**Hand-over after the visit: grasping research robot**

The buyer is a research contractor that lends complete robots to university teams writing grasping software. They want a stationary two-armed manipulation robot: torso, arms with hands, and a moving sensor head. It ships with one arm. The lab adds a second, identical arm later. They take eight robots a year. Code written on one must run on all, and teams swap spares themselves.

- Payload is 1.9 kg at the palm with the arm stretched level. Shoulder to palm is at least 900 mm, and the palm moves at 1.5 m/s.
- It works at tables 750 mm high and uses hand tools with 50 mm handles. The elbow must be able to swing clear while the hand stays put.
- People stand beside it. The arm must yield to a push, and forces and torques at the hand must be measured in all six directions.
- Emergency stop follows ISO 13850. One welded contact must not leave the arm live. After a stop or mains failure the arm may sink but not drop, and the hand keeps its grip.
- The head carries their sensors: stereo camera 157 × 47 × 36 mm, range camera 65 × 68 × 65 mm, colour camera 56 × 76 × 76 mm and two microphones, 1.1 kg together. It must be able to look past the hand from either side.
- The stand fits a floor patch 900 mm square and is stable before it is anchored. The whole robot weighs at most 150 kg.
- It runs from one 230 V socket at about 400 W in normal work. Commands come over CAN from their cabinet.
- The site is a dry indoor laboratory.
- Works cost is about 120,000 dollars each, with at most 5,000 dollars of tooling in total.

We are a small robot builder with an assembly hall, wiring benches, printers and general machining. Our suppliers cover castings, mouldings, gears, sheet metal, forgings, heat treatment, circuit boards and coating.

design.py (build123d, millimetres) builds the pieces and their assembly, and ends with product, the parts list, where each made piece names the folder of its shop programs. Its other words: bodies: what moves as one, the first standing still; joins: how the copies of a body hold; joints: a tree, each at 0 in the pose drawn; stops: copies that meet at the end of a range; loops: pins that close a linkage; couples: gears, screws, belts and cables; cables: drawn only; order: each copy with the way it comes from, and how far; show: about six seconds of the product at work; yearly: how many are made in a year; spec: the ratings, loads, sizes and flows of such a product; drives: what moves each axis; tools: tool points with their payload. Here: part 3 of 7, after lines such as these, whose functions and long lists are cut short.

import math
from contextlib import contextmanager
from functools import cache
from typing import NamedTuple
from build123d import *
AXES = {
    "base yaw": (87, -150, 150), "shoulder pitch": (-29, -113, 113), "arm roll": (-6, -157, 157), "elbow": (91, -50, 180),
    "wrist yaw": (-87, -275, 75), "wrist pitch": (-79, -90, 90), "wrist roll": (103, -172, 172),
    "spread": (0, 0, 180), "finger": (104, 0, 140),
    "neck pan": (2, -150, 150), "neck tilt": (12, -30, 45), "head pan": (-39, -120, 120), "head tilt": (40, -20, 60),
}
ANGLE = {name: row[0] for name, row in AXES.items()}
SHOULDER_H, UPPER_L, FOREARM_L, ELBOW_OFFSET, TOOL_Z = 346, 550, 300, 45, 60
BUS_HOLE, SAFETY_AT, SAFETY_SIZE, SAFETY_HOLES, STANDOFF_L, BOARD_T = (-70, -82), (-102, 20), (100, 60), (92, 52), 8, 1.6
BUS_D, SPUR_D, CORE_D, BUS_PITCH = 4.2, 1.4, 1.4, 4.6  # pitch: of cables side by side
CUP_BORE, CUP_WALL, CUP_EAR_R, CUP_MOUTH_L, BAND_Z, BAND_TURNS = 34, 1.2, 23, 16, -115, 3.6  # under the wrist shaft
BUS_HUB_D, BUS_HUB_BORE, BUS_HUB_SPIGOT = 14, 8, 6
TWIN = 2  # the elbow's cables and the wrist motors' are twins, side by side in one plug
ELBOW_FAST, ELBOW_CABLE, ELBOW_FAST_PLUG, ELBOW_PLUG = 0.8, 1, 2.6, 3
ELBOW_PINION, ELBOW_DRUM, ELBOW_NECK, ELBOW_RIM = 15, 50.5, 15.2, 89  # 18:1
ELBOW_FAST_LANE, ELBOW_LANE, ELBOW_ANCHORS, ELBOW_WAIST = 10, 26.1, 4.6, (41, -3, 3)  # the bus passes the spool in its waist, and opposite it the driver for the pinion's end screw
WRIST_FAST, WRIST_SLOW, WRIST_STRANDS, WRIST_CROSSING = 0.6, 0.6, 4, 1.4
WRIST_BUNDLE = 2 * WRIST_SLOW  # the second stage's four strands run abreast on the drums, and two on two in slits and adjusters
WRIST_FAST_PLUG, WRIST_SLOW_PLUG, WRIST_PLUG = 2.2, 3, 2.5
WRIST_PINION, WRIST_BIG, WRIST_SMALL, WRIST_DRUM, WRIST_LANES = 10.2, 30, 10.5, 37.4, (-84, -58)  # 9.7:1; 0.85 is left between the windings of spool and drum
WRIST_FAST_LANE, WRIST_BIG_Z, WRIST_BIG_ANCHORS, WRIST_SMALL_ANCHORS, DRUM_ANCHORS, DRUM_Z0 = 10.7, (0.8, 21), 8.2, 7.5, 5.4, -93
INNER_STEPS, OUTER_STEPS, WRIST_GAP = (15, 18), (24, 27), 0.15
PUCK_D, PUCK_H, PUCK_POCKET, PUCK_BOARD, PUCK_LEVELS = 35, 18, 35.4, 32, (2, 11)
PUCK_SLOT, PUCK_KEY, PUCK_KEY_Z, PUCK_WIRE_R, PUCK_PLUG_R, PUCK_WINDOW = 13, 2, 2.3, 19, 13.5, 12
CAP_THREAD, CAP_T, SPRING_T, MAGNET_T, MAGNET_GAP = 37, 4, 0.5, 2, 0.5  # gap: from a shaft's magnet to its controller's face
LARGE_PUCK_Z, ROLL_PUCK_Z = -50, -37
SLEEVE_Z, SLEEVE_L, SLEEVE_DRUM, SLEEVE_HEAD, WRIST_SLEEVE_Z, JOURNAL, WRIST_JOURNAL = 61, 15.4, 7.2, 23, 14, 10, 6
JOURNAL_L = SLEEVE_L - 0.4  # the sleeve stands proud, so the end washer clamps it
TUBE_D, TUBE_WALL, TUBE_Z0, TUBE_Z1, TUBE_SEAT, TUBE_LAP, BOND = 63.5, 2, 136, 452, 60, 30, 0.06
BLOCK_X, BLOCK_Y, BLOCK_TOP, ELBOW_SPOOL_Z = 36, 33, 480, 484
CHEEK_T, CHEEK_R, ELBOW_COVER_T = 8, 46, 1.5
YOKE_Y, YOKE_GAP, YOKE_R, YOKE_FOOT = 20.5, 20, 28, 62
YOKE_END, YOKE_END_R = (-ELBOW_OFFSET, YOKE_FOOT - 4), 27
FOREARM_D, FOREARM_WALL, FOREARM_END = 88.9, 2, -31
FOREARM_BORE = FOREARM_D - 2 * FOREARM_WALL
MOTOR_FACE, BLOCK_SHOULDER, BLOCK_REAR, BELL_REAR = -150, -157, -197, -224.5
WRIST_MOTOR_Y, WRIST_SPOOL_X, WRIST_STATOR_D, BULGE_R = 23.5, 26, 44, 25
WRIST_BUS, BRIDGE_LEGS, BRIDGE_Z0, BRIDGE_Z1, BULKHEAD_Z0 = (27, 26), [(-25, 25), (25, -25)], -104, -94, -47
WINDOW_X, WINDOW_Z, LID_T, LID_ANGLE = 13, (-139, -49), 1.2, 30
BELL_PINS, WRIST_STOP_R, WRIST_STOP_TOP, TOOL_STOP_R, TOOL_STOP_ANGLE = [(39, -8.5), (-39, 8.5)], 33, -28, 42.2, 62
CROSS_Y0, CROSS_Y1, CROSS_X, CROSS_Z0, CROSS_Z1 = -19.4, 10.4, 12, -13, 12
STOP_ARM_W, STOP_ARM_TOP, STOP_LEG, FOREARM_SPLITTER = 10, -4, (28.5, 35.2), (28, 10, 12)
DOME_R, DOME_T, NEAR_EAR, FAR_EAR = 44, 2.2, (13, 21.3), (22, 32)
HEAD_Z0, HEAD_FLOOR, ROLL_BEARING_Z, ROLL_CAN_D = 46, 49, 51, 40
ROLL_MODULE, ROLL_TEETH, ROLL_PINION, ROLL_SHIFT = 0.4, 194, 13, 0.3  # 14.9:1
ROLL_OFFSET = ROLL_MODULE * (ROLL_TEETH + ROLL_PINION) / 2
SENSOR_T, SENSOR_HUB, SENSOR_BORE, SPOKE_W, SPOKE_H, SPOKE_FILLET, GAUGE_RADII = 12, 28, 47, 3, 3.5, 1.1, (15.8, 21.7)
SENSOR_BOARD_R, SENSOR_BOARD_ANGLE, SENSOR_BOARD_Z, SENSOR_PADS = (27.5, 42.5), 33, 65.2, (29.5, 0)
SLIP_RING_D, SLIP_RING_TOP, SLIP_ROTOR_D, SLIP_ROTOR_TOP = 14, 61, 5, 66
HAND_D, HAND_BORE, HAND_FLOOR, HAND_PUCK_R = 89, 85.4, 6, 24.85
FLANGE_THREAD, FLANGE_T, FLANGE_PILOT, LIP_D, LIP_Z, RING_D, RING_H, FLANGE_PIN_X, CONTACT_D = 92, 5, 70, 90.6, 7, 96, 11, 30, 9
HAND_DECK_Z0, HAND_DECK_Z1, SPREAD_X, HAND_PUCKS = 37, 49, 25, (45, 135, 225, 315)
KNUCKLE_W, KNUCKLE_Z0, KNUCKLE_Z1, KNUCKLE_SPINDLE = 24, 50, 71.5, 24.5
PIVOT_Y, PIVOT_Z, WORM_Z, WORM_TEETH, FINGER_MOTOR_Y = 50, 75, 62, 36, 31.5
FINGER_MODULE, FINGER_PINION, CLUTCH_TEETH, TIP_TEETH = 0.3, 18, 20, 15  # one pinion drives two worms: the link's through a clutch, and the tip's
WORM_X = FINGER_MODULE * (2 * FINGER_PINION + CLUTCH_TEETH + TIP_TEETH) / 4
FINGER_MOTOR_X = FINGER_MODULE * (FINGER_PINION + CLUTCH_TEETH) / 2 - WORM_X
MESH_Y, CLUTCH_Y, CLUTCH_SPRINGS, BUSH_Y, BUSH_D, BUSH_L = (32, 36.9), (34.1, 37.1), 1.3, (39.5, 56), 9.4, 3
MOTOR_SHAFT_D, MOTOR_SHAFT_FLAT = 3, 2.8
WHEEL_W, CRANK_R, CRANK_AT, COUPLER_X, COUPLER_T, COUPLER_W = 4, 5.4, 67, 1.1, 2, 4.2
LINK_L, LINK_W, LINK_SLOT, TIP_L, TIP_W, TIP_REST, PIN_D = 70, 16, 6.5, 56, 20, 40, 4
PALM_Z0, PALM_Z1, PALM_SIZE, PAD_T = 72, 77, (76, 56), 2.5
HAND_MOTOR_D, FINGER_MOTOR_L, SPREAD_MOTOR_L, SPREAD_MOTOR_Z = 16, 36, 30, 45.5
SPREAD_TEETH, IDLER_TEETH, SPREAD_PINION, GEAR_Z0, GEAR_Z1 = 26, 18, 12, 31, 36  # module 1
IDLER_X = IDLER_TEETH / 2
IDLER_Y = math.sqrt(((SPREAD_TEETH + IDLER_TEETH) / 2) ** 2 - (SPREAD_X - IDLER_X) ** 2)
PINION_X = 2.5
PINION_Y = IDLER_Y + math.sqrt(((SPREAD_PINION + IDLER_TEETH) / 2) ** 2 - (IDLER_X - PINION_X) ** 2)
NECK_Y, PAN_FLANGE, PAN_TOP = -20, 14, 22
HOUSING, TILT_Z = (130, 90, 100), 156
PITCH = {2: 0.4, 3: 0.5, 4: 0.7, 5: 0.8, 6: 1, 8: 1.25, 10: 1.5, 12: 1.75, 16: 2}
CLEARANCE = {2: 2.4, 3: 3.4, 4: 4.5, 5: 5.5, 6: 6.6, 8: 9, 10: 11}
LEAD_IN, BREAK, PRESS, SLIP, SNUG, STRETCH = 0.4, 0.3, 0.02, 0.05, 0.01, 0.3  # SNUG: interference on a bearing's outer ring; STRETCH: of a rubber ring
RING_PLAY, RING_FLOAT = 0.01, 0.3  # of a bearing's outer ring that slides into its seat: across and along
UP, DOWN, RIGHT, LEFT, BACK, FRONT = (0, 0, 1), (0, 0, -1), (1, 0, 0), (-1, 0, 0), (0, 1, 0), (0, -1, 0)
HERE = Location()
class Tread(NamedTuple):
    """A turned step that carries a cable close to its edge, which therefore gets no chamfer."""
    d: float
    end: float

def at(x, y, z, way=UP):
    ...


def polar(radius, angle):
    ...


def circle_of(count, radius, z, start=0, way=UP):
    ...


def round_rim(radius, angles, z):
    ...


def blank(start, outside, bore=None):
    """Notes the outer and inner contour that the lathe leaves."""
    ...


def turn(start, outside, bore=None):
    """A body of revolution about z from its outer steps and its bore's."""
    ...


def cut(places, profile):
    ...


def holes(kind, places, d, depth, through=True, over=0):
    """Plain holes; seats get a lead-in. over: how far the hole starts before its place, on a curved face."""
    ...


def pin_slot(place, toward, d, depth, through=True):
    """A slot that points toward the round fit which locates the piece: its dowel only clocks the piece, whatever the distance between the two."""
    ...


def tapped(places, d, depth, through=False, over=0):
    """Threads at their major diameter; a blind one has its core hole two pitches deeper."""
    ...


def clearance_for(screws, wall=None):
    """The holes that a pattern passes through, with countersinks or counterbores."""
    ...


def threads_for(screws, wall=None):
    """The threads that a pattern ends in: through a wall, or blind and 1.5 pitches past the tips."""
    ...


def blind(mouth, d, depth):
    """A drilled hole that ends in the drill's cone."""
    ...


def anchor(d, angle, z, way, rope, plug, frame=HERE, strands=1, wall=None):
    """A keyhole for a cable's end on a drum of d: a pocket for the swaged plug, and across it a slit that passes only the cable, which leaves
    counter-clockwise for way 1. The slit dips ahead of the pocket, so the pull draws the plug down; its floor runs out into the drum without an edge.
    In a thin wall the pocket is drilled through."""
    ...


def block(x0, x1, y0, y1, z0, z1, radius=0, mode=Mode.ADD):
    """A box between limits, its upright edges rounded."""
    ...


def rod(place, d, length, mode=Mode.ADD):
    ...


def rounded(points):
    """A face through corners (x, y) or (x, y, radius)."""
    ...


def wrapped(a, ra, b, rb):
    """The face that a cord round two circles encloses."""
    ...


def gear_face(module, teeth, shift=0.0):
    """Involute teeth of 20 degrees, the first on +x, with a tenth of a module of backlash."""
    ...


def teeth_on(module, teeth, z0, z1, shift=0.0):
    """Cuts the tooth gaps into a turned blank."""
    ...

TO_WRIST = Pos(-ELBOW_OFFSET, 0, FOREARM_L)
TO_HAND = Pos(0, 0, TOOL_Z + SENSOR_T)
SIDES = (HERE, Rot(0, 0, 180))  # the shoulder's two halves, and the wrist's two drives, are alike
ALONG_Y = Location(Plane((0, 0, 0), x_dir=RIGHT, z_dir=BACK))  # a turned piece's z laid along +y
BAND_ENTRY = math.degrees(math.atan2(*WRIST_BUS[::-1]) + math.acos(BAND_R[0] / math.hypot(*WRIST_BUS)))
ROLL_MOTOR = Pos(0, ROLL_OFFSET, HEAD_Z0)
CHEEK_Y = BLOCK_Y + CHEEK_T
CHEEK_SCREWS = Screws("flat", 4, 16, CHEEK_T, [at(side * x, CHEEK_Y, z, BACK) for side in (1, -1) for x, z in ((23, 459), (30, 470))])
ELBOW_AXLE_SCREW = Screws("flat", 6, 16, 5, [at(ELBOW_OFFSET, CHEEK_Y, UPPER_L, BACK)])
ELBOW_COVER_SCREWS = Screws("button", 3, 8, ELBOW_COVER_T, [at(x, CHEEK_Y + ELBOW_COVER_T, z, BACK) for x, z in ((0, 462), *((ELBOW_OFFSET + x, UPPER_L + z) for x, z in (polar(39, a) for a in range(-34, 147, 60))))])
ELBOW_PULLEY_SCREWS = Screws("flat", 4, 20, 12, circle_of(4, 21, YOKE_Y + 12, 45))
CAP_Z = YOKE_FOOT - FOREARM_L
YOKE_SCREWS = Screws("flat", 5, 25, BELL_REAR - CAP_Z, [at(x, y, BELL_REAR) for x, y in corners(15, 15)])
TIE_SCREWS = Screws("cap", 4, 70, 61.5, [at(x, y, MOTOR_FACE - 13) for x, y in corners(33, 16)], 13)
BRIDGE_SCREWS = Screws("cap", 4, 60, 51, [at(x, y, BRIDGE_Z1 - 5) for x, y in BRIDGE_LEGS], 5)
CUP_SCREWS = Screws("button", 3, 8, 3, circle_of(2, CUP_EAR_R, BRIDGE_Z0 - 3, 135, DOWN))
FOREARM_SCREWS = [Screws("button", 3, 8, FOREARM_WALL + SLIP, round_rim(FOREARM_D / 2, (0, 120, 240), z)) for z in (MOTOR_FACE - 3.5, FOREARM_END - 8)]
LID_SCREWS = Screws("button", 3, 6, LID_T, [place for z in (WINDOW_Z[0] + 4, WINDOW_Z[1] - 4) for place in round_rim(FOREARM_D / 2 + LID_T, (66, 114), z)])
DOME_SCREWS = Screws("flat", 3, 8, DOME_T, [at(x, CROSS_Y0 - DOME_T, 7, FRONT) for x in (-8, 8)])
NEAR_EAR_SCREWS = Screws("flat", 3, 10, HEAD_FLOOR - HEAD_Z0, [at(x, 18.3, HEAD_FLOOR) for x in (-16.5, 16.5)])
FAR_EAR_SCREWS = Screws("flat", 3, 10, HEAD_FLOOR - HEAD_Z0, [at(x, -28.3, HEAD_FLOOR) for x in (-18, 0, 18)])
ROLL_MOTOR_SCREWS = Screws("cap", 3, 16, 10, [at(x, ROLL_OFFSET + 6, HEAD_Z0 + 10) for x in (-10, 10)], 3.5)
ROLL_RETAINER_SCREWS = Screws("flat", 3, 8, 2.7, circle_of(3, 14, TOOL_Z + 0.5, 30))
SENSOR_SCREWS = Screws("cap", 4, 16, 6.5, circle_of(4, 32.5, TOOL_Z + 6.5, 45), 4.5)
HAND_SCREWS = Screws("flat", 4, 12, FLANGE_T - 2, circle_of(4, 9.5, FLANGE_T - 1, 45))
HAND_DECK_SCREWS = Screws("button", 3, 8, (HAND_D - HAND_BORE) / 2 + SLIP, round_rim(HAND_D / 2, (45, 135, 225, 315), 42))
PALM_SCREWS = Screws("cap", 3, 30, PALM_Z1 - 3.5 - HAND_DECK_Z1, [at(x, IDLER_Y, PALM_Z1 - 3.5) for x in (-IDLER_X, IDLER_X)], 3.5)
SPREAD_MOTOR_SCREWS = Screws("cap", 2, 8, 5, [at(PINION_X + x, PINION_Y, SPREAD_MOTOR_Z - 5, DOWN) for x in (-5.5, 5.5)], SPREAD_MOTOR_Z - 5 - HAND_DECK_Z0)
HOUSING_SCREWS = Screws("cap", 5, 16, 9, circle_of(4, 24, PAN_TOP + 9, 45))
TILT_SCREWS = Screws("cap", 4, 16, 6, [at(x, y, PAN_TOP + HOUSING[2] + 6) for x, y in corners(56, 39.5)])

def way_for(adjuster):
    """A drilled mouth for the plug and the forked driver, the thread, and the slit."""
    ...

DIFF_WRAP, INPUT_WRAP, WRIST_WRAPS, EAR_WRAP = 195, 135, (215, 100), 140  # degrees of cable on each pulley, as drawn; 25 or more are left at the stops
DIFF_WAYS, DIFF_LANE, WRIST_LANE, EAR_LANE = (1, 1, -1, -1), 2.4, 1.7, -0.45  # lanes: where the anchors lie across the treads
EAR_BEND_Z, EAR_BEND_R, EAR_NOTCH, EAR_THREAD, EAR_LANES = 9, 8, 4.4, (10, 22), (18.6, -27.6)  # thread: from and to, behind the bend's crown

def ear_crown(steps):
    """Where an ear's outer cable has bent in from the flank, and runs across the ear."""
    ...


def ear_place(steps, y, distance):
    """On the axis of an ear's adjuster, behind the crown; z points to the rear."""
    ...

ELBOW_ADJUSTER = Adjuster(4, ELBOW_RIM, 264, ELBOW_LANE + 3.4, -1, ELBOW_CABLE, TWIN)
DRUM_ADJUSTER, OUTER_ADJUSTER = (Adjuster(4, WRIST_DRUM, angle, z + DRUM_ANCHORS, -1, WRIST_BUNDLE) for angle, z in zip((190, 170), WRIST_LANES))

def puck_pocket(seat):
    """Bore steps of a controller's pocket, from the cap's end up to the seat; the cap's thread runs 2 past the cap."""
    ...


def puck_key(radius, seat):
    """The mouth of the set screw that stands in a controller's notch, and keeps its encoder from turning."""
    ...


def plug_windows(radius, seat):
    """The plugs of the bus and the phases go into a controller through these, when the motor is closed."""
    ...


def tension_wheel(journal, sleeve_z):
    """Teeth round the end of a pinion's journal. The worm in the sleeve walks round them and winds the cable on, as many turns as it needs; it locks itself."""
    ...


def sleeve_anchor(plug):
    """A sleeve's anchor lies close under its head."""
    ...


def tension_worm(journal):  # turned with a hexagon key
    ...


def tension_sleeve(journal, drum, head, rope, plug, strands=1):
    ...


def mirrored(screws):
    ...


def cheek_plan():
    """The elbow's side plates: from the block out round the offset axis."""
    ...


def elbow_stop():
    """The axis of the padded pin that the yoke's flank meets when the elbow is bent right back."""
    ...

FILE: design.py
def elbow_cheek(side):
    inward, flip = (0, -side, 0), (lambda screws: screws) if side > 0 else mirrored
    seat_depth = 5 if side > 0 else 5 + RING_FLOAT
    with BuildPart() as cheek:
        extrude(Plane.XZ.offset(-side * CHEEK_Y) * cheek_plan(), CHEEK_T, dir=inward)
        rod(at(ELBOW_OFFSET, side * BLOCK_Y, UPPER_L, inward), 17.8, 2)  # bears on the inner ring
        holes("counterbore", [at(ELBOW_OFFSET, side * (BLOCK_Y - 2), UPPER_L, inward)], 15 + PRESS, 5, False)
        holes("seat", [at(0, side * BLOCK_Y, ELBOW_SPOOL_Z, inward)], 16 + RING_PLAY, seat_depth, False)
        holes("drilled", [at(0, side * CHEEK_Y, ELBOW_SPOOL_Z, (0, side, 0))], 13, CHEEK_T - seat_depth)
        holes("reamed", [at(elbow_stop().position.X, side * CHEEK_Y, elbow_stop().position.Z, (0, side, 0))], 8, CHEEK_T)
        for screws in (CHEEK_SCREWS, ELBOW_AXLE_SCREW):
            clearance_for(flip(screws))
        threads_for(flip(ELBOW_COVER_SCREWS), CHEEK_T)
    return cheek.part


def make_elbow_cheek_left():
    return elbow_cheek(1)


def make_elbow_cheek_right():
    return elbow_cheek(-1)


def make_elbow_cover():
    with BuildPart() as cover:
        extrude(Plane.XZ.offset(-CHEEK_Y) * wrapped((ELBOW_OFFSET, UPPER_L), CHEEK_R - 1.5, (0, ELBOW_SPOOL_Z), 28), ELBOW_COVER_T, dir=BACK)
        clearance_for(ELBOW_COVER_SCREWS)
    return cover.part


def make_elbow_spool():  # the two reducer pulleys turn together, and are one piece
    with BuildPart() as spool:
        turn(-BLOCK_Y - 5, [(8, -BLOCK_Y), (10.4, 0.4 - BLOCK_Y), Tread(ELBOW_NECK, -17), (ELBOW_DRUM, 17), Tread(ELBOW_NECK, BLOCK_Y - 0.4), (10.4, BLOCK_Y), (8, BLOCK_Y + 5)])
        ring(ELBOW_DRUM + 1, *ELBOW_WAIST, Mode.SUBTRACT)
        holes("drilled", circle_of(5, 14, 17), 10, 34)
        for angle, way in ((180, 1), (36, -1)):
            anchor(ELBOW_DRUM, angle, way * ELBOW_FAST_LANE, way, ELBOW_FAST, ELBOW_FAST_PLUG, strands=TWIN)
            for side in (1, -1):
                anchor(ELBOW_NECK, angle, side * ELBOW_LANE - way * ELBOW_ANCHORS, way, ELBOW_CABLE, ELBOW_PLUG, strands=TWIN)
    return spool.part


def make_elbow_axle():
    end = CHEEK_Y - ELBOW_AXLE_SCREW.grip
    with BuildPart() as axle:
        turn(-end, [(15, end)])
        tapped([at(0, 0, end), at(0, 0, -end, DOWN)], 6, 13)
    return axle.part


def make_elbow_pulley():
    face = YOKE_Y + ELBOW_PULLEY_SCREWS.grip
    with BuildPart() as pulley:
        turn(YOKE_Y - 4, [(30, YOKE_Y), (ELBOW_RIM, face)], [(21, BLOCK_Y - 7), (24 - SNUG, face)])
        clearance_for(ELBOW_PULLEY_SCREWS)
        holes("drilled", circle_of(4, 25, face), 12, face - YOKE_Y)
        anchor(ELBOW_RIM, 175, 2 * ELBOW_LANE - ELBOW_ADJUSTER.z, 1, ELBOW_CABLE, ELBOW_PLUG, strands=TWIN)
        way_for(ELBOW_ADJUSTER)
    return pulley.part


YOKE_SIDES = (ALONG_Y, Rot(180, 0, 0) * ALONG_Y * Rot(0, 0, -90))


def make_elbow_yoke():
    with BuildPart() as yoke:
        with BuildSketch(Plane.XZ):
            add(wrapped((0, 0), YOKE_R, YOKE_END, YOKE_END_R))
            with Locations((-ELBOW_OFFSET, YOKE_FOOT + 20)):
                Rectangle(120, 40, mode=Mode.SUBTRACT)
        extrude(amount=YOKE_Y, both=True)
        with BuildSketch(Plane.YZ):
            with Locations((0, -4)):
                RectangleRounded(YOKE_GAP, 2 * YOKE_FOOT - 28, 9)
        extrude(amount=ELBOW_OFFSET + YOKE_R, both=True, mode=Mode.SUBTRACT)
        for side in YOKE_SIDES:
            holes("seat", [side * Pos(0, 0, YOKE_Y)], 30 + SLIP, YOKE_Y - YOKE_GAP / 2)
            threads_for(ELBOW_PULLEY_SCREWS.within(side), YOKE_Y - YOKE_GAP / 2)
        threads_for(YOKE_SCREWS.within(TO_WRIST))
        holes("drilled", [at(-ELBOW_OFFSET, 0, YOKE_FOOT)], 10, 20)
    return yoke.part


# ================================================================ forearm
WRIST_MOTORS = [(0, WRIST_MOTOR_Y), (0, -WRIST_MOTOR_Y)]
WRIST_SPOOLS = [(WRIST_SPOOL_X, 0), (-WRIST_SPOOL_X, 0)]
WRIST_PUCK_Z = BELL_REAR + SPRING_T + PUCK_H
WRIST_PUCKS = [side * Pos(0, WRIST_MOTOR_Y) * Rot(0, 0, 180) for side in SIDES]  # their notches face outward


def make_forearm_cap():
    with BuildPart() as cap:
        turn(CAP_Z, [(FOREARM_D - 14, CAP_Z + 5, FOREARM_D), (FOREARM_D, BELL_REAR)], [(10, BELL_REAR)])
        clearance_for(YOKE_SCREWS)
        threads_for(TIE_SCREWS)
    return cap.part


def bulged_plan():
    """The forearm's round, swelling over the two motors."""
    with BuildSketch() as plan:
        Circle(FOREARM_D / 2)
        with Locations(*WRIST_MOTORS):
            Circle(BULGE_R)
        fillet(plan.vertices().filter_by(lambda v: abs(v.X) > 5 and abs(v.Y) > 5), 12)
    return plan.sketch


def make_wrist_bell():
    rear, lightening = [at(x, y, BELL_REAR, DOWN) for x, y in WRIST_MOTORS], [(-29, 0), (29, 0)]
    with BuildPart() as bell:
        rod(at(0, 0, BELL_REAR), FOREARM_D, BLOCK_REAR - BELL_REAR)
        extrude(Pos(0, 0, BLOCK_REAR) * bulged_plan(), -10)
        holes("counterbore", rear, PUCK_POCKET, WRIST_PUCK_Z - BELL_REAR, False)
        with BuildSketch(Plane.XY.offset(BELL_REAR)):  # room for the splitter, the plugs and their leads' slack
            RectangleRounded(49, 2 * WRIST_MOTOR_Y + 14, 3.5)
            with GridLocations(24.5, 22, 2, 2):
                Rectangle(10.5, 11, mode=Mode.SUBTRACT)
            SlotCenterPoint((24, 19), WRIST_BUS, 7)
            with Locations(*lightening):
                Circle(10)
        extrude(amount=WRIST_PUCK_Z - BELL_REAR, mode=Mode.SUBTRACT)
        holes("seat", [at(x, y, BLOCK_REAR) for x, y in WRIST_MOTORS], 16 - SNUG, 5, False)
        holes("drilled", [at(x, y, BLOCK_REAR - 5) for x, y in WRIST_MOTORS], 13, 4)
        holes("counterbore", [at(*WRIST_BUS, BLOCK_REAR)], 9, 9.1, False)
        holes("counterbore", [frame * at(-PUCK_WIRE_R, 0, BLOCK_REAR) for frame in WRIST_PUCKS], 5, 9.1, False)
        holes("counterbore", [at(x, y, BLOCK_REAR) for x, y in lightening], 20, BLOCK_REAR - WRIST_PUCK_Z)  # lightening
        located, clocked = (at(x, y, BLOCK_REAR) for x, y in BELL_PINS)
        holes("reamed", [located], 3, 6.5, False)
        pin_slot(clocked, located, 3, 6.5, False)
        tapped([frame * puck_key(FOREARM_D / 2 - WRIST_MOTOR_Y, WRIST_PUCK_Z)[0] for frame in WRIST_PUCKS], PUCK_KEY, 3.4, True)
        holes("drilled", [at(p.position.X, p.position.Y, BLOCK_REAR) for p in TIE_SCREWS.places], CLEARANCE[4], BLOCK_REAR - BELL_REAR)
    return bell.part


def make_wrist_motor_block():
    rear = [at(x, y, BLOCK_REAR, DOWN) for x, y in WRIST_MOTORS]
    with BuildPart() as part:
        extrude(Pos(0, 0, BLOCK_REAR) * bulged_plan(), BLOCK_SHOULDER - BLOCK_REAR)
        rod(at(0, 0, BLOCK_SHOULDER), FOREARM_BORE - 2 * SLIP, MOTOR_FACE - BLOCK_SHOULDER)
        holes("seat", rear, WRIST_STATOR_D + BOND, 32, False)
        holes("counterbore", [p * Pos(0, 0, -32) for p in rear], WRIST_STATOR_D - 3, 5, False)
        holes("seat", [p * Pos(0, 0, -37) for p in rear], 16 - SNUG, 8, False)
        holes("drilled", [at(x, y, MOTOR_FACE) for x, y in WRIST_MOTORS], 13, 2)
        holes("seat", [at(x, y, MOTOR_FACE) for x, y in WRIST_SPOOLS], 11 + RING_PLAY, 4, False)
        holes("counterbore", [at(x, y, MOTOR_FACE - 4) for x, y in WRIST_SPOOLS], 8, 1, False)
        holes("reamed", [at(x, y, BLOCK_REAR, DOWN) for x, y in BELL_PINS], 3, 6.5, False)  # their dowels keep the motors' bearings in line
        holes("drilled", [at(*WRIST_BUS, MOTOR_FACE)], 5, MOTOR_FACE - BLOCK_REAR)
        clearance_for(TIE_SCREWS, 34)
        threads_for(BRIDGE_SCREWS)
        threads_for(FOREARM_SCREWS[0])
    return part.part


def make_wrist_pinion_shaft():  # z = 0 is the motor block's face
    with BuildPart() as shaft:
        turn(WRIST_PUCK_Z + MAGNET_T + MAGNET_GAP - MOTOR_FACE, [(8, -2), Tread(WRIST_PINION, WRIST_SLEEVE_Z), (WRIST_JOURNAL, WRIST_SLEEVE_Z + JOURNAL_L)])
        tension_wheel(WRIST_JOURNAL, WRIST_SLEEVE_Z)
        anchor(WRIST_PINION, 90, 2 * WRIST_FAST_LANE - WRIST_SLEEVE_Z - sleeve_anchor(WRIST_FAST_PLUG), -1, WRIST_FAST, WRIST_FAST_PLUG, strands=TWIN)
    return shaft.part


def make_wrist_tension_sleeve():
    return tension_sleeve(WRIST_JOURNAL, WRIST_PINION, 19, WRIST_FAST, WRIST_FAST_PLUG, TWIN)


def make_wrist_tension_worm():
    return tension_worm(WRIST_JOURNAL)


def make_wrist_spool():
    low, high = (MOTOR_FACE + z for z in WRIST_BIG_Z)
    with BuildPart() as spool:
        turn(MOTOR_FACE - 4, [(4, MOTOR_FACE), (5.5, low), Tread(WRIST_BIG, high), (14, DRUM_Z0 - 0.5), (WRIST_SMALL, BULKHEAD_Z0 - 1), (5.5, BULKHEAD_Z0), (4, BULKHEAD_Z0 + 4)])
        for angle, way in ((45, 1), (225, -1)):
            anchor(WRIST_BIG, angle, MOTOR_FACE + WRIST_FAST_LANE + way * WRIST_BIG_ANCHORS, way, WRIST_FAST, WRIST_FAST_PLUG, strands=TWIN)
            for z in WRIST_LANES:
                anchor(WRIST_SMALL, angle, z - way * WRIST_SMALL_ANCHORS, way, WRIST_BUNDLE, WRIST_SLOW_PLUG)
    return spool.part


def make_wrist_bridge():  # carries the tail of the wrist shaft
    with BuildPart() as bridge:
        with BuildSketch(Plane.XY.offset(BRIDGE_Z0)):
            for leg in BRIDGE_LEGS:
                add(wrapped((0, 0), 15, leg, 6))
        extrude(amount=BRIDGE_Z1 - BRIDGE_Z0)
        for x, y in BRIDGE_LEGS:
            rod(at(x, y, MOTOR_FACE), 12, BRIDGE_Z0 - MOTOR_FACE)
        holes("seat", [at(0, 0, BRIDGE_Z0, DOWN)], 24 - SNUG, 5, False)
        holes("drilled", [at(0, 0, BRIDGE_Z1)], 21, 5)
        clearance_for(BRIDGE_SCREWS)
        threads_for(CUP_SCREWS, BRIDGE_Z1 - BRIDGE_Z0)
    return bridge.part


WRIST_DEAD = 360 - (AXES["wrist yaw"][2] - AXES["wrist yaw"][1])  # the degrees that the stop takes up
WRIST_STOP = polar(WRIST_STOP_R, 180 + AXES["wrist yaw"][2] + WRIST_DEAD / 2)


def make_wrist_bulkhead():
    with BuildPart() as bulkhead:
        turn(BULKHEAD_Z0, [(FOREARM_BORE - 2 * SLIP, FOREARM_END)], [(39, FOREARM_END - 8.5), (48.5, FOREARM_END - 7), (52 - SNUG, FOREARM_END)])
        holes("seat", [at(x, y, BULKHEAD_Z0, DOWN) for x, y in WRIST_SPOOLS], 11 + RING_PLAY, 4 + RING_FLOAT, False)
        holes("counterbore", [at(x, y, BULKHEAD_Z0 + 4 + RING_FLOAT, DOWN) for x, y in WRIST_SPOOLS], 8, 1, False)
        holes("reamed", [at(*WRIST_STOP, FOREARM_END)], 3, FOREARM_END - BULKHEAD_Z0)
        holes("drilled", [at(x, y, FOREARM_END) for x, y in BRIDGE_LEGS], 8, FOREARM_END - BULKHEAD_Z0)  # for the driver
        threads_for(FOREARM_SCREWS[1])
    return bulkhead.part


def make_forearm_tube():
    with BuildPart() as tube:
        turn(BLOCK_SHOULDER, [(FOREARM_D, FOREARM_END)], [(FOREARM_BORE, FOREARM_END)])
        with BuildSketch(Plane.XZ):  # a window over each wrist drive, to tension its cables
            with Locations((0, sum(WINDOW_Z) / 2)):
                RectangleRounded(2 * WINDOW_X, WINDOW_Z[1] - WINDOW_Z[0], 6)
        extrude(amount=FOREARM_D, both=True, mode=Mode.SUBTRACT)
        for screws in FOREARM_SCREWS:
            clearance_for(screws, FOREARM_WALL + 0.2)
        for side in SIDES:
            threads_for(LID_SCREWS.within(side), FOREARM_WALL + 0.1)
    return tube.part


def make_forearm_lid():
    with BuildPart() as lid:
        with BuildSketch(Plane.XZ):
            with Locations((0, sum(WINDOW_Z) / 2)):
                RectangleRounded(2 * polar(FOREARM_D / 2, 90 - LID_ANGLE)[0], WINDOW_Z[1] - WINDOW_Z[0] + 10, 6)
        extrude(amount=-FOREARM_D)
        rod(at(0, 0, BLOCK_SHOULDER), FOREARM_D + 2 * LID_T, -BLOCK_SHOULDER, Mode.INTERSECT)
        rod(at(0, 0, BLOCK_SHOULDER), FOREARM_D, -BLOCK_SHOULDER, Mode.SUBTRACT)
        clearance_for(LID_SCREWS, LID_T + 0.2)
    return lid.part


# ================================================================ wrist
def wrist_treads(steps):
    """From below: the two cable steps of a wrist input pulley."""
    small, large = (r - WRIST_CROSSING / 2 for r in steps)
    return [Tread(2 * large, -large - WRIST_GAP), Tread(2 * small, -small - WRIST_GAP)]


WRIST_WAYS, DRUM_PIN_Z, DRUM_PIN_ANGLES, DRUM_PIN = ((1, -1), (-1, 1)), -74, (90, 270), (3, 8)


def wrist_anchors(treads, ways, start):
    for (d, end), way, wrap_ in zip(treads[::-1], ways, WRIST_WRAPS):
        anchor(d, start - wrap_ * way, end - WRIST_LANE, way, WRIST_CROSSING, WRIST_PLUG)


def drum_ends(adjuster):
    """The two ends of the second stage's cables on a wrist drum."""
    anchor(WRIST_DRUM, adjuster.leaves - 20, adjuster.z - 2 * DRUM_ANCHORS, 1, WRIST_BUNDLE, WRIST_SLOW_PLUG)
    way_for(adjuster)


def make_wrist_inner_pulley():
    treads = wrist_treads(INNER_STEPS)
    with BuildPart() as pulley:
        turn(-90, [(25, -24), (27.2, -23), *treads], [(21 - SNUG, -86), (18.6, -19), (21 - SNUG, treads[-1][1])])
        holes("reamed", round_rim(12.5, DRUM_PIN_ANGLES, DRUM_PIN_Z), DRUM_PIN[0], 3.5)
        wrist_anchors(treads, WRIST_WAYS[0], 90)
    return pulley.part


def make_wrist_drum():  # two pressed dowels lock it on the inner pulley
    with BuildPart() as drum:
        turn(DRUM_Z0, [(WRIST_DRUM, -71), (27.2, -70)], [(25 + PRESS, -70)])
        holes("reamed", round_rim(WRIST_DRUM / 2, DRUM_PIN_ANGLES, DRUM_PIN_Z), DRUM_PIN[0], 6.4)
        drum_ends(DRUM_ADJUSTER)
    return drum.part


def make_wrist_outer_pulley():
    treads = wrist_treads(OUTER_STEPS)
    with BuildPart() as pulley:
        turn(-70, [(WRIST_DRUM, FOREARM_END - 7), (40, FOREARM_END), (43.5, -30), *treads], [(32 - SNUG, -66), (29.6, -65), (26, -29), (29.6, -28), (32 - SNUG, treads[-1][1])])
        drum_ends(OUTER_ADJUSTER)
        wrist_anchors(treads, WRIST_WAYS[1], 270)
    return pulley.part


SHAFT_END, SHAFT_THREAD, SHAFT_BORE = BRIDGE_Z0 - 7, 15, 10

BAND_Z0, BAND_Z1 = (BAND_Z + side * (2 * CORE_D + 0.2) for side in (-1, 1))  # the room for the clock spring's four cores


def make_wrist_shaft():  # hollow for the bus; its tail takes the lock nut
    with BuildPart() as shaft:
        turn(SHAFT_END, [(15, CROSS_Z0 - 2), (16.8, CROSS_Z0), (15 + 2 * PRESS, CROSS_Z1)], [(SHAFT_BORE, CROSS_Z1)])
        holes("reamed", round_rim(7.5, (90, 270), 0), 8, 5, over=0.1)
    return shaft.part


def make_bus_cup():  # the clock spring unwinds against its wall; the band's outer end is dropped into its mouth, and glued there
    r, floor = CUP_BORE / 2, BAND_Z0 - CUP_WALL
    channel = r - CORE_D - 0.1
    cheek, mouth = channel - CUP_WALL, Rot(0, 0, BAND_ENTRY - 90)
    with BuildPart() as cup:
        with BuildSketch(Plane.XY.offset(floor)):
            Circle(r + CUP_WALL)
            with Locations(mouth * Pos(0, cheek)):
                Rectangle(CUP_MOUTH_L, r + CUP_WALL - cheek, align=Align.MIN)
        extrude(amount=BRIDGE_Z0 - floor)
        with BuildSketch(Plane.XY.offset(BRIDGE_Z0)):
            SlotCenterPoint((0, 0), tuple(CUP_SCREWS.places[0].position)[:2], 8)
        extrude(amount=-CUP_SCREWS.grip)
        with BuildSketch(Plane.XY.offset(BAND_Z0)):
            Circle(r)
            with Locations(mouth * Pos(0, r)):
                Rectangle(CUP_MOUTH_L, r - channel, align=(Align.MIN, Align.MAX))
                Rectangle(math.sqrt(r * r - cheek * cheek), r - cheek, align=(Align.MIN, Align.MAX))
        extrude(amount=BRIDGE_Z0 - BAND_Z0, mode=Mode.SUBTRACT)
        clearance_for(CUP_SCREWS)
    return cup.part


def make_bus_hub():  # bonded in the wrist shaft's tail; the band's inner end is potted in its open quarter, and its flange closes the cup
    foot, top = BAND_Z0 + 0.5, SHAFT_END + BUS_HUB_SPIGOT
    with BuildPart() as hub:
        turn(foot, [(BUS_HUB_D, BAND_Z1), Tread(CUP_BORE - 1, SHAFT_END), (SHAFT_BORE - 2 * SLIP, top)], [(BUS_HUB_BORE, top)])
        block(-2.5, BUS_HUB_D, 0, BUS_HUB_D, foot, BAND_Z1, mode=Mode.SUBTRACT)
    return hub.part


def make_wrist_cross():  # the tooth on its arm meets a dowel at both ends of the wrist yaw
    near, far = NEAR_EAR[0] + 1.5, -FAR_EAR[0] - 1.5
    (inner, outer), foot, tooth = STOP_LEG, WRIST_STOP_TOP + 0.4, polar(WRIST_STOP_R, WRIST_DEAD / 2)[1] - 1.5
    with BuildPart() as cross:
        block(-CROSS_X, CROSS_X, CROSS_Y0, CROSS_Y1, CROSS_Z0, CROSS_Z1)
        with BuildSketch(Plane.XZ):
            add(rounded([(0, CROSS_Z0), (inner, CROSS_Z0, 5.5), (inner, foot), (outer, foot), (outer, STOP_ARM_TOP, 5.5), (CROSS_X, STOP_ARM_TOP, 5.5), (CROSS_X, CROSS_Z1), (0, CROSS_Z1)]))
        extrude(amount=STOP_ARM_W / 2, both=True)
        block(inner, outer, -tooth, tooth, FOREARM_END + 0.4, foot)
        rod(at(0, far, 0, BACK), 10.5, near - far)  # bosses that bear on the pitch bearings' inner rings
        holes("reamed", [at(0, near, 0, BACK)], 8, near - far)
        holes("seat", [at(0, 0, CROSS_Z0, DOWN)], 15, CROSS_Z1 - CROSS_Z0)
        threads_for(DOME_SCREWS)
    return cross.part


def make_wrist_dome():
    y0, y1 = CROSS_Y0 - DOME_T, CROSS_Y1 + DOME_T + 0.1
    with BuildPart() as dome:
        rod(at(0, y0, 0, BACK), 2 * DOME_R, y1 - y0)
        fillet(dome.edges().filter_by(GeomType.CIRCLE), 3)
        rod(at(0, CROSS_Y0, 0, BACK), 2 * (DOME_R - DOME_T), y1 - y0 - 2 * DOME_T, Mode.SUBTRACT)
        block(-DOME_R, DOME_R, y0 - 1, y1 + 1, -DOME_R, -22, mode=Mode.SUBTRACT)
        block(-20, 20, y0 - 1, y1 + 1, -DOME_R, CROSS_Z0, mode=Mode.SUBTRACT)
        with BuildSketch(Plane.XZ):  # drops over the cross's bosses
            with Locations((0, -10)):
                SlotCenterToCenter(20, 11.2, rotation=90)
        extrude(amount=DOME_R, both=True, mode=Mode.SUBTRACT)
        block(-DOME_R - 1, DOME_R + 1, -2.5, 2.5, -4, DOME_R + 1, mode=Mode.SUBTRACT)  # the bus swings in this slit
        clearance_for(DOME_SCREWS)
    return dome.part


def wrist_ear(side, faces, steps, screws, lane, flare):
    """A plate whose round end is the stepped pitch pulley. The outer cable bends into a notch in its flank, and runs straight through an adjuster."""
    inward, (inner, outer), (small, large) = (0, -side, 0), faces, (r - WRIST_CROSSING / 2 for r in steps)
    riser, crown, (front, rear) = steps[0] + WRIST_CROSSING / 2 + 0.2, ear_crown(steps), EAR_THREAD
    mouth = crown + large + flare / 4
    with BuildPart() as ear:
        with BuildSketch(Plane.XZ.offset(-side * outer)):
            Circle(large)
            Polygon((large, 0), (large, 14), (large + flare, HEAD_Z0), (-large - flare, HEAD_Z0), (-large, 14), (-large, 0), align=None)
            with Locations((crown, EAR_BEND_Z)):
                Rectangle(2 * EAR_BEND_R, EAR_BEND_R + EAR_NOTCH, align=Align.MIN, mode=Mode.SUBTRACT)
                Circle(EAR_BEND_R)
            with Locations((crown, EAR_BEND_Z + EAR_BEND_R + EAR_NOTCH / 2)):
                Circle(EAR_NOTCH / 2, mode=Mode.SUBTRACT)
        extrude(amount=outer - riser, dir=inward)
        rod(at(0, side * riser, 0, inward), 2 * small, riser - inner)
        holes("seat", [at(0, side * inner, 0, inward)], 16 - SNUG, 6.5, False)
        holes("drilled", [at(0, side * outer, 0, (0, side, 0))], 13, outer - inner - 6.5)
        threads_for(screws)
        blind(ear_place(steps, lane, mouth), 4.2, mouth - rear)
        tapped([ear_place(steps, lane, rear)], 4, rear - front)
        holes("drilled", [ear_place(steps, lane, front)], 4 - PITCH[4], front)
        anchor(2 * small, 90 + EAR_WRAP - ANGLE["wrist pitch"], side * (steps[0] + EAR_LANE), -1, WRIST_CROSSING, WRIST_PLUG, ALONG_Y)
    return ear.part


def make_wrist_near_ear():
    return wrist_ear(1, NEAR_EAR, INNER_STEPS, NEAR_EAR_SCREWS, EAR_LANES[0], 3)


def make_wrist_far_ear():
    return wrist_ear(-1, FAR_EAR, OUTER_STEPS, FAR_EAR_SCREWS, EAR_LANES[1], 0)


def make_wrist_head():
    top = TOOL_Z - 0.5
    with BuildPart() as head:
        extrude(Pos(0, 0, HEAD_Z0) * wrapped((0, 0), FOREARM_D / 2, (0, ROLL_OFFSET), ROLL_CAN_D / 2), top - HEAD_Z0, dir=UP)
        rod(at(0, 0, HEAD_FLOOR), 81, top - HEAD_FLOOR, Mode.SUBTRACT)
        rod(at(0, 0, HEAD_FLOOR), 40, ROLL_BEARING_Z + 6.8 - HEAD_FLOOR)
        holes("drilled", [at(0, 0, HEAD_Z0, DOWN)], SLIP_RING_D, 11.8)
        holes("reamed", [at(*polar(TOOL_STOP_R, TOOL_STOP_ANGLE), top)], 2, top - HEAD_Z0)
        holes("seat", [ROLL_MOTOR * at(0, 0, 0, DOWN)], 14 + SLIP, 1.8, False)
        holes("counterbore", [ROLL_MOTOR * at(0, 0, 1.8, DOWN)], 8, 9, False)
        for screws in (NEAR_EAR_SCREWS, FAR_EAR_SCREWS, ROLL_MOTOR_SCREWS):
            clearance_for(screws)
        threads_for(ROLL_RETAINER_SCREWS)
    return head.part


def make_roll_shim():  # lifts the roll bearing clear of the ears' screws
    with BuildPart() as shim:
        turn(HEAD_FLOOR, [(43.5, ROLL_BEARING_Z)], [(40.2, ROLL_BEARING_Z)])
    return shim.part


def make_roll_retainer():
    with BuildPart() as retainer:
        turn(ROLL_BEARING_Z + 7, [(43.5, TOOL_Z + 0.5)], [(SLIP_RING_D + 0.5, TOOL_Z + 0.5)])
        clearance_for(ROLL_RETAINER_SCREWS, 2.5)
    return retainer.part


TOOL_GEAR_Z0 = HEAD_FLOOR + 0.5


def make_tool_plate():  # its rim is the roll gear
    with BuildPart() as plate:
        _, bore = blank(TOOL_GEAR_Z0, [(ROLL_MODULE * (ROLL_TEETH + 2 - 2 * ROLL_SHIFT), TOOL_Z)], [(48.5, ROLL_BEARING_Z), (52 - SNUG, TOOL_Z)])
        extrude(Pos(0, 0, TOOL_GEAR_Z0) * gear_face(ROLL_MODULE, ROLL_TEETH, -ROLL_SHIFT), TOOL_Z - TOOL_GEAR_Z0, dir=UP)
        cut([HERE], [(0, TOOL_GEAR_Z0), *bore, (0, TOOL_Z)])
        threads_for(SENSOR_SCREWS, TOOL_Z - TOOL_GEAR_Z0)
    return plate.part


ROLL_STATOR_D = 34


def make_roll_motor_can():
    end, pocket = puck_pocket(ROLL_PUCK_Z)
    with BuildPart() as can:
        turn(end, [(ROLL_CAN_D, 0), (14, 1.5)], [pocket[0], (PUCK_POCKET, -29), (ROLL_STATOR_D + BOND, -10), (ROLL_STATOR_D - 3, -6.5), (7.4, 1.5)])
        holes("seat", [at(0, 0, -6.5, DOWN)], 9 - SNUG, 6.5, False)
        threads_for(ROLL_MOTOR_SCREWS.within(ROLL_MOTOR.inverse()), 6.5)
        plug_windows(ROLL_CAN_D / 2, ROLL_PUCK_Z)
        tapped(puck_key(ROLL_CAN_D / 2, ROLL_PUCK_Z), PUCK_KEY, 2.4, True)
    return can.part


def make_roll_motor_bell():
    with BuildPart() as bell:
        turn(ROLL_PUCK_Z, [(PUCK_POCKET - 0.03, -29)], [(30, -34), (7.4, -33), (9 - SNUG, -29)])
        holes("drilled", [at(-15.2, 0, -29)], 4.2, -29 - ROLL_PUCK_Z)
    return bell.part


def make_roll_pinion_shaft():
    with BuildPart() as shaft:
        turn(ROLL_PUCK_Z + MAGNET_T + MAGNET_GAP, [(4, 0), (ROLL_MODULE * (ROLL_PINION + 2 + 2 * ROLL_SHIFT), 10)])
        teeth_on(ROLL_MODULE, ROLL_PINION, 0, 10, ROLL_SHIFT)
    return shaft.part


SPOKE_Z0 = TOOL_Z + 3.5
SPOKE_Z1 = SPOKE_Z0 + SPOKE_H


def sensor_board_plan(margin):
    """A piece of a ring, between two of the sensor's screws."""
    inner, outer = SENSOR_BOARD_R
    with BuildSketch() as plan:
        Circle(outer)
        Circle(inner, mode=Mode.SUBTRACT)
        Polygon((0, 0), polar(2 * outer, -SENSOR_BOARD_ANGLE), polar(2 * outer, SENSOR_BOARD_ANGLE), align=None, mode=Mode.INTERSECT)
        fillet(plan.vertices().filter_by(lambda v: abs(v.Y) > 1), 2.5)
        if margin:
            offset(amount=margin)
    return plan.sketch


def make_sensor_board():
    with BuildPart() as board:
        extrude(sensor_board_plan(0), BOARD_T)
    return board.part


def make_force_sensor():  # a hub on four gauged spokes
    ring_top = TOOL_Z + SENSOR_T - 1
    with BuildPart() as sensor:
        turn(TOOL_Z - 2, [(52 - SLIP, TOOL_Z), (FOREARM_D, ring_top), (SENSOR_HUB, ring_top + 2)], [(SENSOR_BORE, SPOKE_Z0), (8, ring_top + 2)])
        with BuildSketch(Plane.XY.offset(SPOKE_Z1)):
            Circle(SENSOR_BORE / 2)
            Circle(SENSOR_HUB / 2, mode=Mode.SUBTRACT)
        extrude(amount=ring_top - SPOKE_Z1, mode=Mode.SUBTRACT)
        with BuildSketch(Plane.XY.offset(SPOKE_Z0)) as windows:
            Circle(SENSOR_BORE / 2)
            Circle(SENSOR_HUB / 2, mode=Mode.SUBTRACT)
            with PolarLocations(0, 2, 45, 180):
                Rectangle(FOREARM_D, SPOKE_W, mode=Mode.SUBTRACT)
            fillet([v for v in windows.vertices() if min(abs(v.X), abs(v.Y)) > 1], SPOKE_FILLET)
        extrude(amount=SPOKE_Z1 - SPOKE_Z0, mode=Mode.SUBTRACT)
        extrude(Pos(0, 0, SENSOR_BOARD_Z) * sensor_board_plan(0.3), SENSOR_T, mode=Mode.SUBTRACT)
        block(0, SENSOR_HUB / 2 + 1, -1.2, 1.2, SPOKE_Z1, ring_top + 2, mode=Mode.SUBTRACT)  # ways for the board's leads
        block(SENSOR_BORE / 2 - 2, SENSOR_BOARD_R[0] + 1, -4, 4, SPOKE_Z1, ring_top, mode=Mode.SUBTRACT)
        travel = AXES["wrist roll"][2] - math.degrees(0.2 / TOOL_STOP_R)
        with BuildSketch(Plane.XY.offset(TOOL_Z)):  # a dowel in the wrist head runs in this groove, and stops the wrist roll at its ends
            for first in (TOOL_STOP_ANGLE - travel, TOOL_STOP_ANGLE):
                SlotArc(Edge.make_circle(TOOL_STOP_R, start_angle=first, end_angle=first + travel), 2.4)
        extrude(amount=2, mode=Mode.SUBTRACT)
        clearance_for(SENSOR_SCREWS)
        threads_for(HAND_SCREWS.within(TO_HAND), ring_top + 2 - SPOKE_Z0)
    return sensor.part


# ================================================================ hand
IDLERS = [(IDLER_X, IDLER_Y), (-IDLER_X, IDLER_Y)]
SPREAD_AXES = [(SPREAD_X, 0), (-SPREAD_X, 0)]
THUMB_PIN_Y, THUMB_SLOT_DEPTH, MOTOR_SCREW_Y, PALM_LEAD, PAD_LEAD, LEAD_WAY_Z = 16, 6, 24, (-5, 33), (4.2, -8.6), 53
MOTOR_PIN, MOTOR_PIN_L = at(KNUCKLE_W / 2, FINGER_MOTOR_Y - FINGER_MOTOR_L - 1.5, WORM_Z - 4.5, RIGHT), 18
HAND_PUCK_PLACES = [Rot(0, 0, angle) * Pos(HAND_PUCK_R, 0, HAND_FLOOR) * Rot(0, 0, 90) for angle in HAND_PUCKS]  # their plugs face the gaps between them


def make_hand_flange():  # stays on the sensor; the hand is drawn onto it by its ring
    with BuildPart() as flange:
        turn(0, [(FLANGE_THREAD, FLANGE_T)], [(SENSOR_HUB + SLIP, 1), (CONTACT_D, FLANGE_T - 1), (FLANGE_PILOT + SLIP, FLANGE_T)])
        clearance_for(HAND_SCREWS)
        holes("reamed", [at(FLANGE_PIN_X, 0, FLANGE_T - 1)], 3, FLANGE_T - 1)
    return flange.part


def make_hand_ring():
    with BuildPart() as ring_:
        turn(0, [(RING_D, RING_H)], [(FLANGE_THREAD, LIP_Z), (HAND_D + 0.2, RING_H)])
        holes("drilled", round_rim(RING_D / 2, range(0, 360, 90), (LIP_Z + RING_H) / 2), 2.5, 3.5)  # for a hook spanner
    return ring_.part


def make_hand_body():
    top = HAND_DECK_Z1 - 2
    with BuildPart() as body:
        turn(FLANGE_T - 0.9, [(FLANGE_PILOT, FLANGE_T), (LIP_D, LIP_Z), (HAND_D, top)], [(CONTACT_D, HAND_FLOOR), (HAND_BORE, top)])
        holes("reamed", [at(FLANGE_PIN_X, 0, HAND_FLOOR)], 3 + PRESS, HAND_FLOOR - FLANGE_T + 0.9)
        clearance_for(HAND_DECK_SCREWS, 2)
    return body.part


def make_hand_deck():
    with BuildPart() as deck:
        turn(HAND_DECK_Z0, [(HAND_BORE - 2 * SLIP, HAND_DECK_Z1 - 2), (HAND_D, HAND_DECK_Z1)], [(10 - 2 * PRESS, HAND_DECK_Z1)])
        for z, way, d in ((HAND_DECK_Z1, UP, 19 + RING_PLAY), (HAND_DECK_Z0, DOWN, 19 - SNUG)):
            holes("seat", [at(x, y, z, way) for x, y in SPREAD_AXES], d, 5, False)
        holes("drilled", [at(x, y, HAND_DECK_Z1 - 5) for x, y in SPREAD_AXES], 16, 2)
        holes("counterbore", [at(PINION_X, PINION_Y, HAND_DECK_Z1)], HAND_MOTOR_D + 0.1, HAND_DECK_Z1 - SPREAD_MOTOR_Z, False)
        holes("drilled", [at(PINION_X, PINION_Y, SPREAD_MOTOR_Z)], 4, SPREAD_MOTOR_Z - HAND_DECK_Z0)
        holes("drilled", [at(*PALM_LEAD, HAND_DECK_Z1)], 3, HAND_DECK_Z1 - HAND_DECK_Z0)  # leads of the spread motor and the palm's pad
        pin_slot(at(0, -THUMB_PIN_Y, HAND_DECK_Z1), at(0, 0, HAND_DECK_Z1), 3, THUMB_SLOT_DEPTH, False)  # clocks the third knuckle, and its floor keeps the dowel in
        with BuildSketch(Plane.XY.offset(HAND_DECK_Z0)):  # lightening pockets
            with Locations((15, -23), (-15, -23)):
                Circle(9)
        extrude(amount=9, mode=Mode.SUBTRACT)
        clearance_for(SPREAD_MOTOR_SCREWS)
        threads_for(PALM_SCREWS, HAND_DECK_Z1 - HAND_DECK_Z0)
        threads_for(HAND_DECK_SCREWS)
    return deck.part


def make_palm():  # on a post that houses the spread motor
    with BuildPart() as palm:
        block(-PALM_SIZE[0] / 2, PALM_SIZE[0] / 2, -PALM_SIZE[1] / 2, PALM_SIZE[1] / 2, PALM_Z0, PALM_Z1, 12)
        block(-12.3, 12.3, 12.3, 39, HAND_DECK_Z1, PALM_Z1, 3)
        fillet([e for e in palm.edges().filter_by(Axis.Z) if abs(e.center().Y - PALM_SIZE[1] / 2) < 0.01 and abs(e.center().X) < 13], 3.5)
        holes("counterbore", [at(PINION_X, PINION_Y, HAND_DECK_Z1, DOWN)], HAND_MOTOR_D + 0.2, SPREAD_MOTOR_Z + SPREAD_MOTOR_L + 0.3 - HAND_DECK_Z1, False)
        holes("drilled", [at(*PALM_LEAD, HAND_DECK_Z1, DOWN)], 3, PALM_Z1 - HAND_DECK_Z1)
        clearance_for(PALM_SCREWS)
    return palm.part


def make_knuckle():  # houses a finger's motor and worms, and turns on its hollow spindle
    half, end = KNUCKLE_W / 2, PIVOT_Y + 11
    with BuildPart() as knuckle:
        with BuildSketch(Plane.YZ):
            add(rounded([(-half, KNUCKLE_Z0), (end, KNUCKLE_Z0, 5), (end, PIVOT_Z + 9, 10), (PIVOT_Y - 9, PIVOT_Z + 9, 8), (PIVOT_Y - 9, KNUCKLE_Z1, 3.2), (-half, KNUCKLE_Z1)]))
        extrude(amount=half, both=True)
        with BuildSketch(Plane.XY.offset(KNUCKLE_Z0)):
            Circle(half)
            Rectangle(KNUCKLE_W, end, align=(Align.CENTER, Align.MIN))
        extrude(amount=PIVOT_Z, mode=Mode.INTERSECT)
        rod(at(0, 0, HAND_DECK_Z1), 12.6, KNUCKLE_Z0 - HAND_DECK_Z1)
        rod(at(0, 0, KNUCKLE_SPINDLE), 10, HAND_DECK_Z1 - KNUCKLE_SPINDLE)
        slot = WORM_X + WHEEL_W / 2 + 0.125
        block(-slot, slot, PIVOT_Y - 12, end + 10, WORM_Z + 4.2, PIVOT_Z + 10, 3.2, Mode.SUBTRACT)
        holes("counterbore", [at(FINGER_MOTOR_X, -half, WORM_Z, FRONT)], HAND_MOTOR_D + SLIP, FINGER_MOTOR_Y + half, False)
        holes("counterbore", [at(FINGER_MOTOR_X, FINGER_MOTOR_Y, WORM_Z, FRONT)], 6.5, MESH_Y[1] + 0.5 - FINGER_MOTOR_Y, False)
        holes("seat", [at(x, end, WORM_Z, BACK) for x in (-WORM_X, WORM_X)], BUSH_D, end - BUSH_Y[0], False)
        holes("counterbore", [at(x, BUSH_Y[0], WORM_Z, BACK) for x in (-WORM_X, WORM_X)], 7.2, BUSH_Y[0] - FINGER_MOTOR_Y, False)
        block(PAD_LEAD[0] - 2.2, PAD_LEAD[0] + 2.2, PAD_LEAD[1] - 1.7, PIVOT_Y - 6, KNUCKLE_Z1 - 1.3, PIVOT_Z + 10, 2.1, Mode.SUBTRACT)  # for the tip pad's lead
        holes("drilled", [at(*PAD_LEAD, KNUCKLE_Z1 - 1.3)], 3, 5.7)
        holes("counterbore", [at(0, -half, LEAD_WAY_Z, FRONT)], 4, half, False)  # the leads pass under the motor to the spindle
        holes("drilled", [at(0, 0, KNUCKLE_SPINDLE, DOWN)], 5, WORM_Z - 6 - KNUCKLE_SPINDLE)
        holes("reamed", [at(half, PIVOT_Y, PIVOT_Z, RIGHT)], PIN_D, KNUCKLE_W)
        holes("reamed", [MOTOR_PIN], 3, KNUCKLE_W)  # its pin backs the motor
        holes("reamed", [at(0, THUMB_PIN_Y, KNUCKLE_Z0, DOWN)], 3, 4.3)
        tapped([at(FINGER_MOTOR_X, MOTOR_SCREW_Y, KNUCKLE_Z0, DOWN)], 3, 4.3, True)
    return knuckle.part


def flatted(play):
    """The section of a finger motor's shaft."""
    with BuildSketch() as section:
        Circle((MOTOR_SHAFT_D + play) / 2)
        with Locations((MOTOR_SHAFT_FLAT + (play - MOTOR_SHAFT_D) / 2, 0)):
            Rectangle(MOTOR_SHAFT_D, MOTOR_SHAFT_D, align=(Align.MIN, Align.CENTER), mode=Mode.SUBTRACT)
    return section.sketch


def make_finger_pinion():  # driven by the shaft's flat, and bonded on
    with BuildPart() as gear:
        turn(MESH_Y[0], [(FINGER_MODULE * (FINGER_PINION + 2), MESH_Y[1])], [(2 * MOTOR_SHAFT_FLAT - MOTOR_SHAFT_D, MESH_Y[1])])
        extrude(Pos(0, 0, MESH_Y[0]) * flatted(BOND), MESH_Y[1] - MESH_Y[0], mode=Mode.SUBTRACT)
        teeth_on(FINGER_MODULE, FINGER_PINION, *MESH_Y)
    return gear.part


def make_clutch_gear():
    """The breakaway clutch. Opening the finger screws this gear tight against the disc springs, and it then drives the link's worm by friction.
    When the link meets the work the gear breaks loose and backs off along the thread: the link stays locked, and the tip closes on."""
    with BuildPart() as gear:
        turn(CLUTCH_Y[0], [(FINGER_MODULE * (CLUTCH_TEETH + 2), CLUTCH_Y[1])])
        tapped([at(0, 0, CLUTCH_Y[1])], 3, CLUTCH_Y[1] - CLUTCH_Y[0], True)
        teeth_on(FINGER_MODULE, CLUTCH_TEETH, *CLUTCH_Y)
    return gear.part


def make_clutch_shaft():
    with BuildPart() as shaft:
        turn(MESH_Y[0], [(3, CLUTCH_Y[1] + CLUTCH_SPRINGS), (6, BUSH_Y[0] - 0.2), (3, BUSH_Y[1] + BUSH_L)])
    return shaft.part


def make_tip_shaft():
    with BuildPart() as shaft:
        turn(MESH_Y[0], [(FINGER_MODULE * (TIP_TEETH + 2), MESH_Y[1]), (3, BUSH_Y[1] + BUSH_L)])
        teeth_on(FINGER_MODULE, TIP_TEETH, *MESH_Y)
    return shaft.part


def make_worm_bush():
    with BuildPart() as bush_:
        turn(0, [(BUSH_D + 0.05, BUSH_L)], [(3.03, BUSH_L)])
    return bush_.part


def make_tip_coupler():  # with the link it forms a parallelogram, so the tip turns as its worm wheel does
    with BuildPart() as coupler:
        with BuildSketch():
            with Locations((LINK_L / 2, 0)):
                SlotCenterToCenter(LINK_L, COUPLER_W)
        extrude(amount=COUPLER_T)
        holes("reamed", [at(x, 0, COUPLER_T) for x in (0, LINK_L)], 2 + PRESS, COUPLER_T)
    return coupler.part


TONGUE = (WHEEL_W / 2 - WORM_X, COUPLER_X - 0.1)  # the link's root lies between its worm wheel and the coupler


def make_finger_link():
    half, root = LINK_W / 2, 12
    with BuildPart() as link:
        with BuildSketch(Plane.YZ):
            with Locations((LINK_L / 2, 0)):
                SlotCenterToCenter(LINK_L, LINK_W)
        extrude(amount=half, both=True)
        for x0, x1 in ((-half, TONGUE[0]), (TONGUE[1], half)):
            block(x0, x1, -half, root, -half, half, mode=Mode.SUBTRACT)
        block(-LINK_SLOT / 2, LINK_SLOT / 2, LINK_L - 12, LINK_L + 20, -half, half, 3.2, Mode.SUBTRACT)
        block(-LINK_SLOT / 2, LINK_SLOT / 2, root + 5, LINK_L, -6.4, half, 3.2, Mode.SUBTRACT)  # channel for the coupler and the pad's lead
        block(TONGUE[1], TONGUE[1] + 4.4, 0, root + 14, 1.6, half, 2.1, Mode.SUBTRACT)
        holes("reamed", [at(TONGUE[1], 0, 0, RIGHT)], PIN_D + SLIP, TONGUE[1] - TONGUE[0])
        holes("reamed", [at(half, LINK_L, 0, RIGHT)], PIN_D, LINK_W)
        holes("reamed", [at(TONGUE[1], -CRANK_R, 0, RIGHT)], 2, TONGUE[1] - TONGUE[0])
    return link.part


TIP_BOSS, TIP_FACE, TIP_HEEL, TIP_CRANK = 15, 6, 10.2, polar(CRANK_R, CRANK_AT - TIP_REST)


def make_fingertip():
    left, right = 0.1 - LINK_SLOT / 2, COUPLER_X - 0.1
    with BuildPart() as tip:
        with BuildSketch(Plane.YZ):
            add(rounded([(TIP_HEEL, -8, 2), (30, -8, 40), (TIP_L, -1, 3), (TIP_L, TIP_FACE, 1), (TIP_HEEL, TIP_FACE, 1)]))
        extrude(amount=TIP_W / 2, both=True)
        with BuildSketch(Plane.YZ.offset(left)):
            add(rounded([polar(TIP_BOSS / 2, -92), (TIP_HEEL + 2, -8), (TIP_HEEL + 2, TIP_FACE), (0, TIP_FACE)]))
            Circle(TIP_BOSS / 2)
        extrude(amount=right - left)
        holes("reamed", [at(right, 0, 0, RIGHT)], PIN_D + SLIP, right - left)
        holes("reamed", [at(right, *TIP_CRANK, RIGHT)], 2, right - left)
    return tip.part


GEAR_SCREW_Z = 27.5


def make_spread_gear():
    with BuildPart() as gear:
        turn(KNUCKLE_SPINDLE, [(18, GEAR_Z0), (SPREAD_TEETH + 2, GEAR_Z1), (12.6, HAND_DECK_Z0)], [(10 + PRESS, HAND_DECK_Z0)])
        tapped(round_rim(9, (0,), GEAR_SCREW_Z), 3, 4.4, True)
        teeth_on(1, SPREAD_TEETH, GEAR_Z0, GEAR_Z1)
    return gear.part


def make_spread_idler():
    with BuildPart() as gear:
        turn(GEAR_Z0, [(IDLER_TEETH + 2, GEAR_Z1), (8, HAND_DECK_Z0 - 0.1)], [(4 + SLIP, HAND_DECK_Z0 - 0.1)])
        teeth_on(1, IDLER_TEETH, GEAR_Z0, GEAR_Z1)
    return gear.part

def make_spread_pinion():
    with BuildPart() as gear:
        turn(KNUCKLE_SPINDLE + 0.5, [(9, GEAR_Z0), (SPREAD_PINION + 2, GEAR_Z1)], [(3 + PRESS, GEAR_Z1)])
        tapped(round_rim(4.5, (0,), GEAR_SCREW_Z), 2, 3.5, True)
        teeth_on(1, SPREAD_PINION, GEAR_Z0, GEAR_Z1)
    return gear.part


# ================================================================ neck and head
def make_neck_housing():
    x, y, top = HOUSING[0] / 2, HOUSING[1] / 2, PAN_TOP + HOUSING[2]
    with BuildPart() as housing:
        with BuildSketch(Plane.XY.offset(PAN_TOP)) as plan:
            RectangleRounded(2 * x, 2 * y, 8)
            with Locations((0, -y + 2)):  # the rib down its front
                Circle(12)
            fillet(plan.vertices().filter_by(lambda v: abs(v.Y + y) < 0.01 and abs(v.X) < 13), 10.5)
        extrude(amount=HOUSING[2])
        block(4 - x, x - 4, 4 - y, y - 4, PAN_TOP + HOUSING_SCREWS.grip, top, 30, Mode.SUBTRACT)
        holes("drilled", [at(0, 0, PAN_TOP, DOWN)], 20, HOUSING_SCREWS.grip)
        clearance_for(HOUSING_SCREWS)
        threads_for(TILT_SCREWS)
    return housing.part
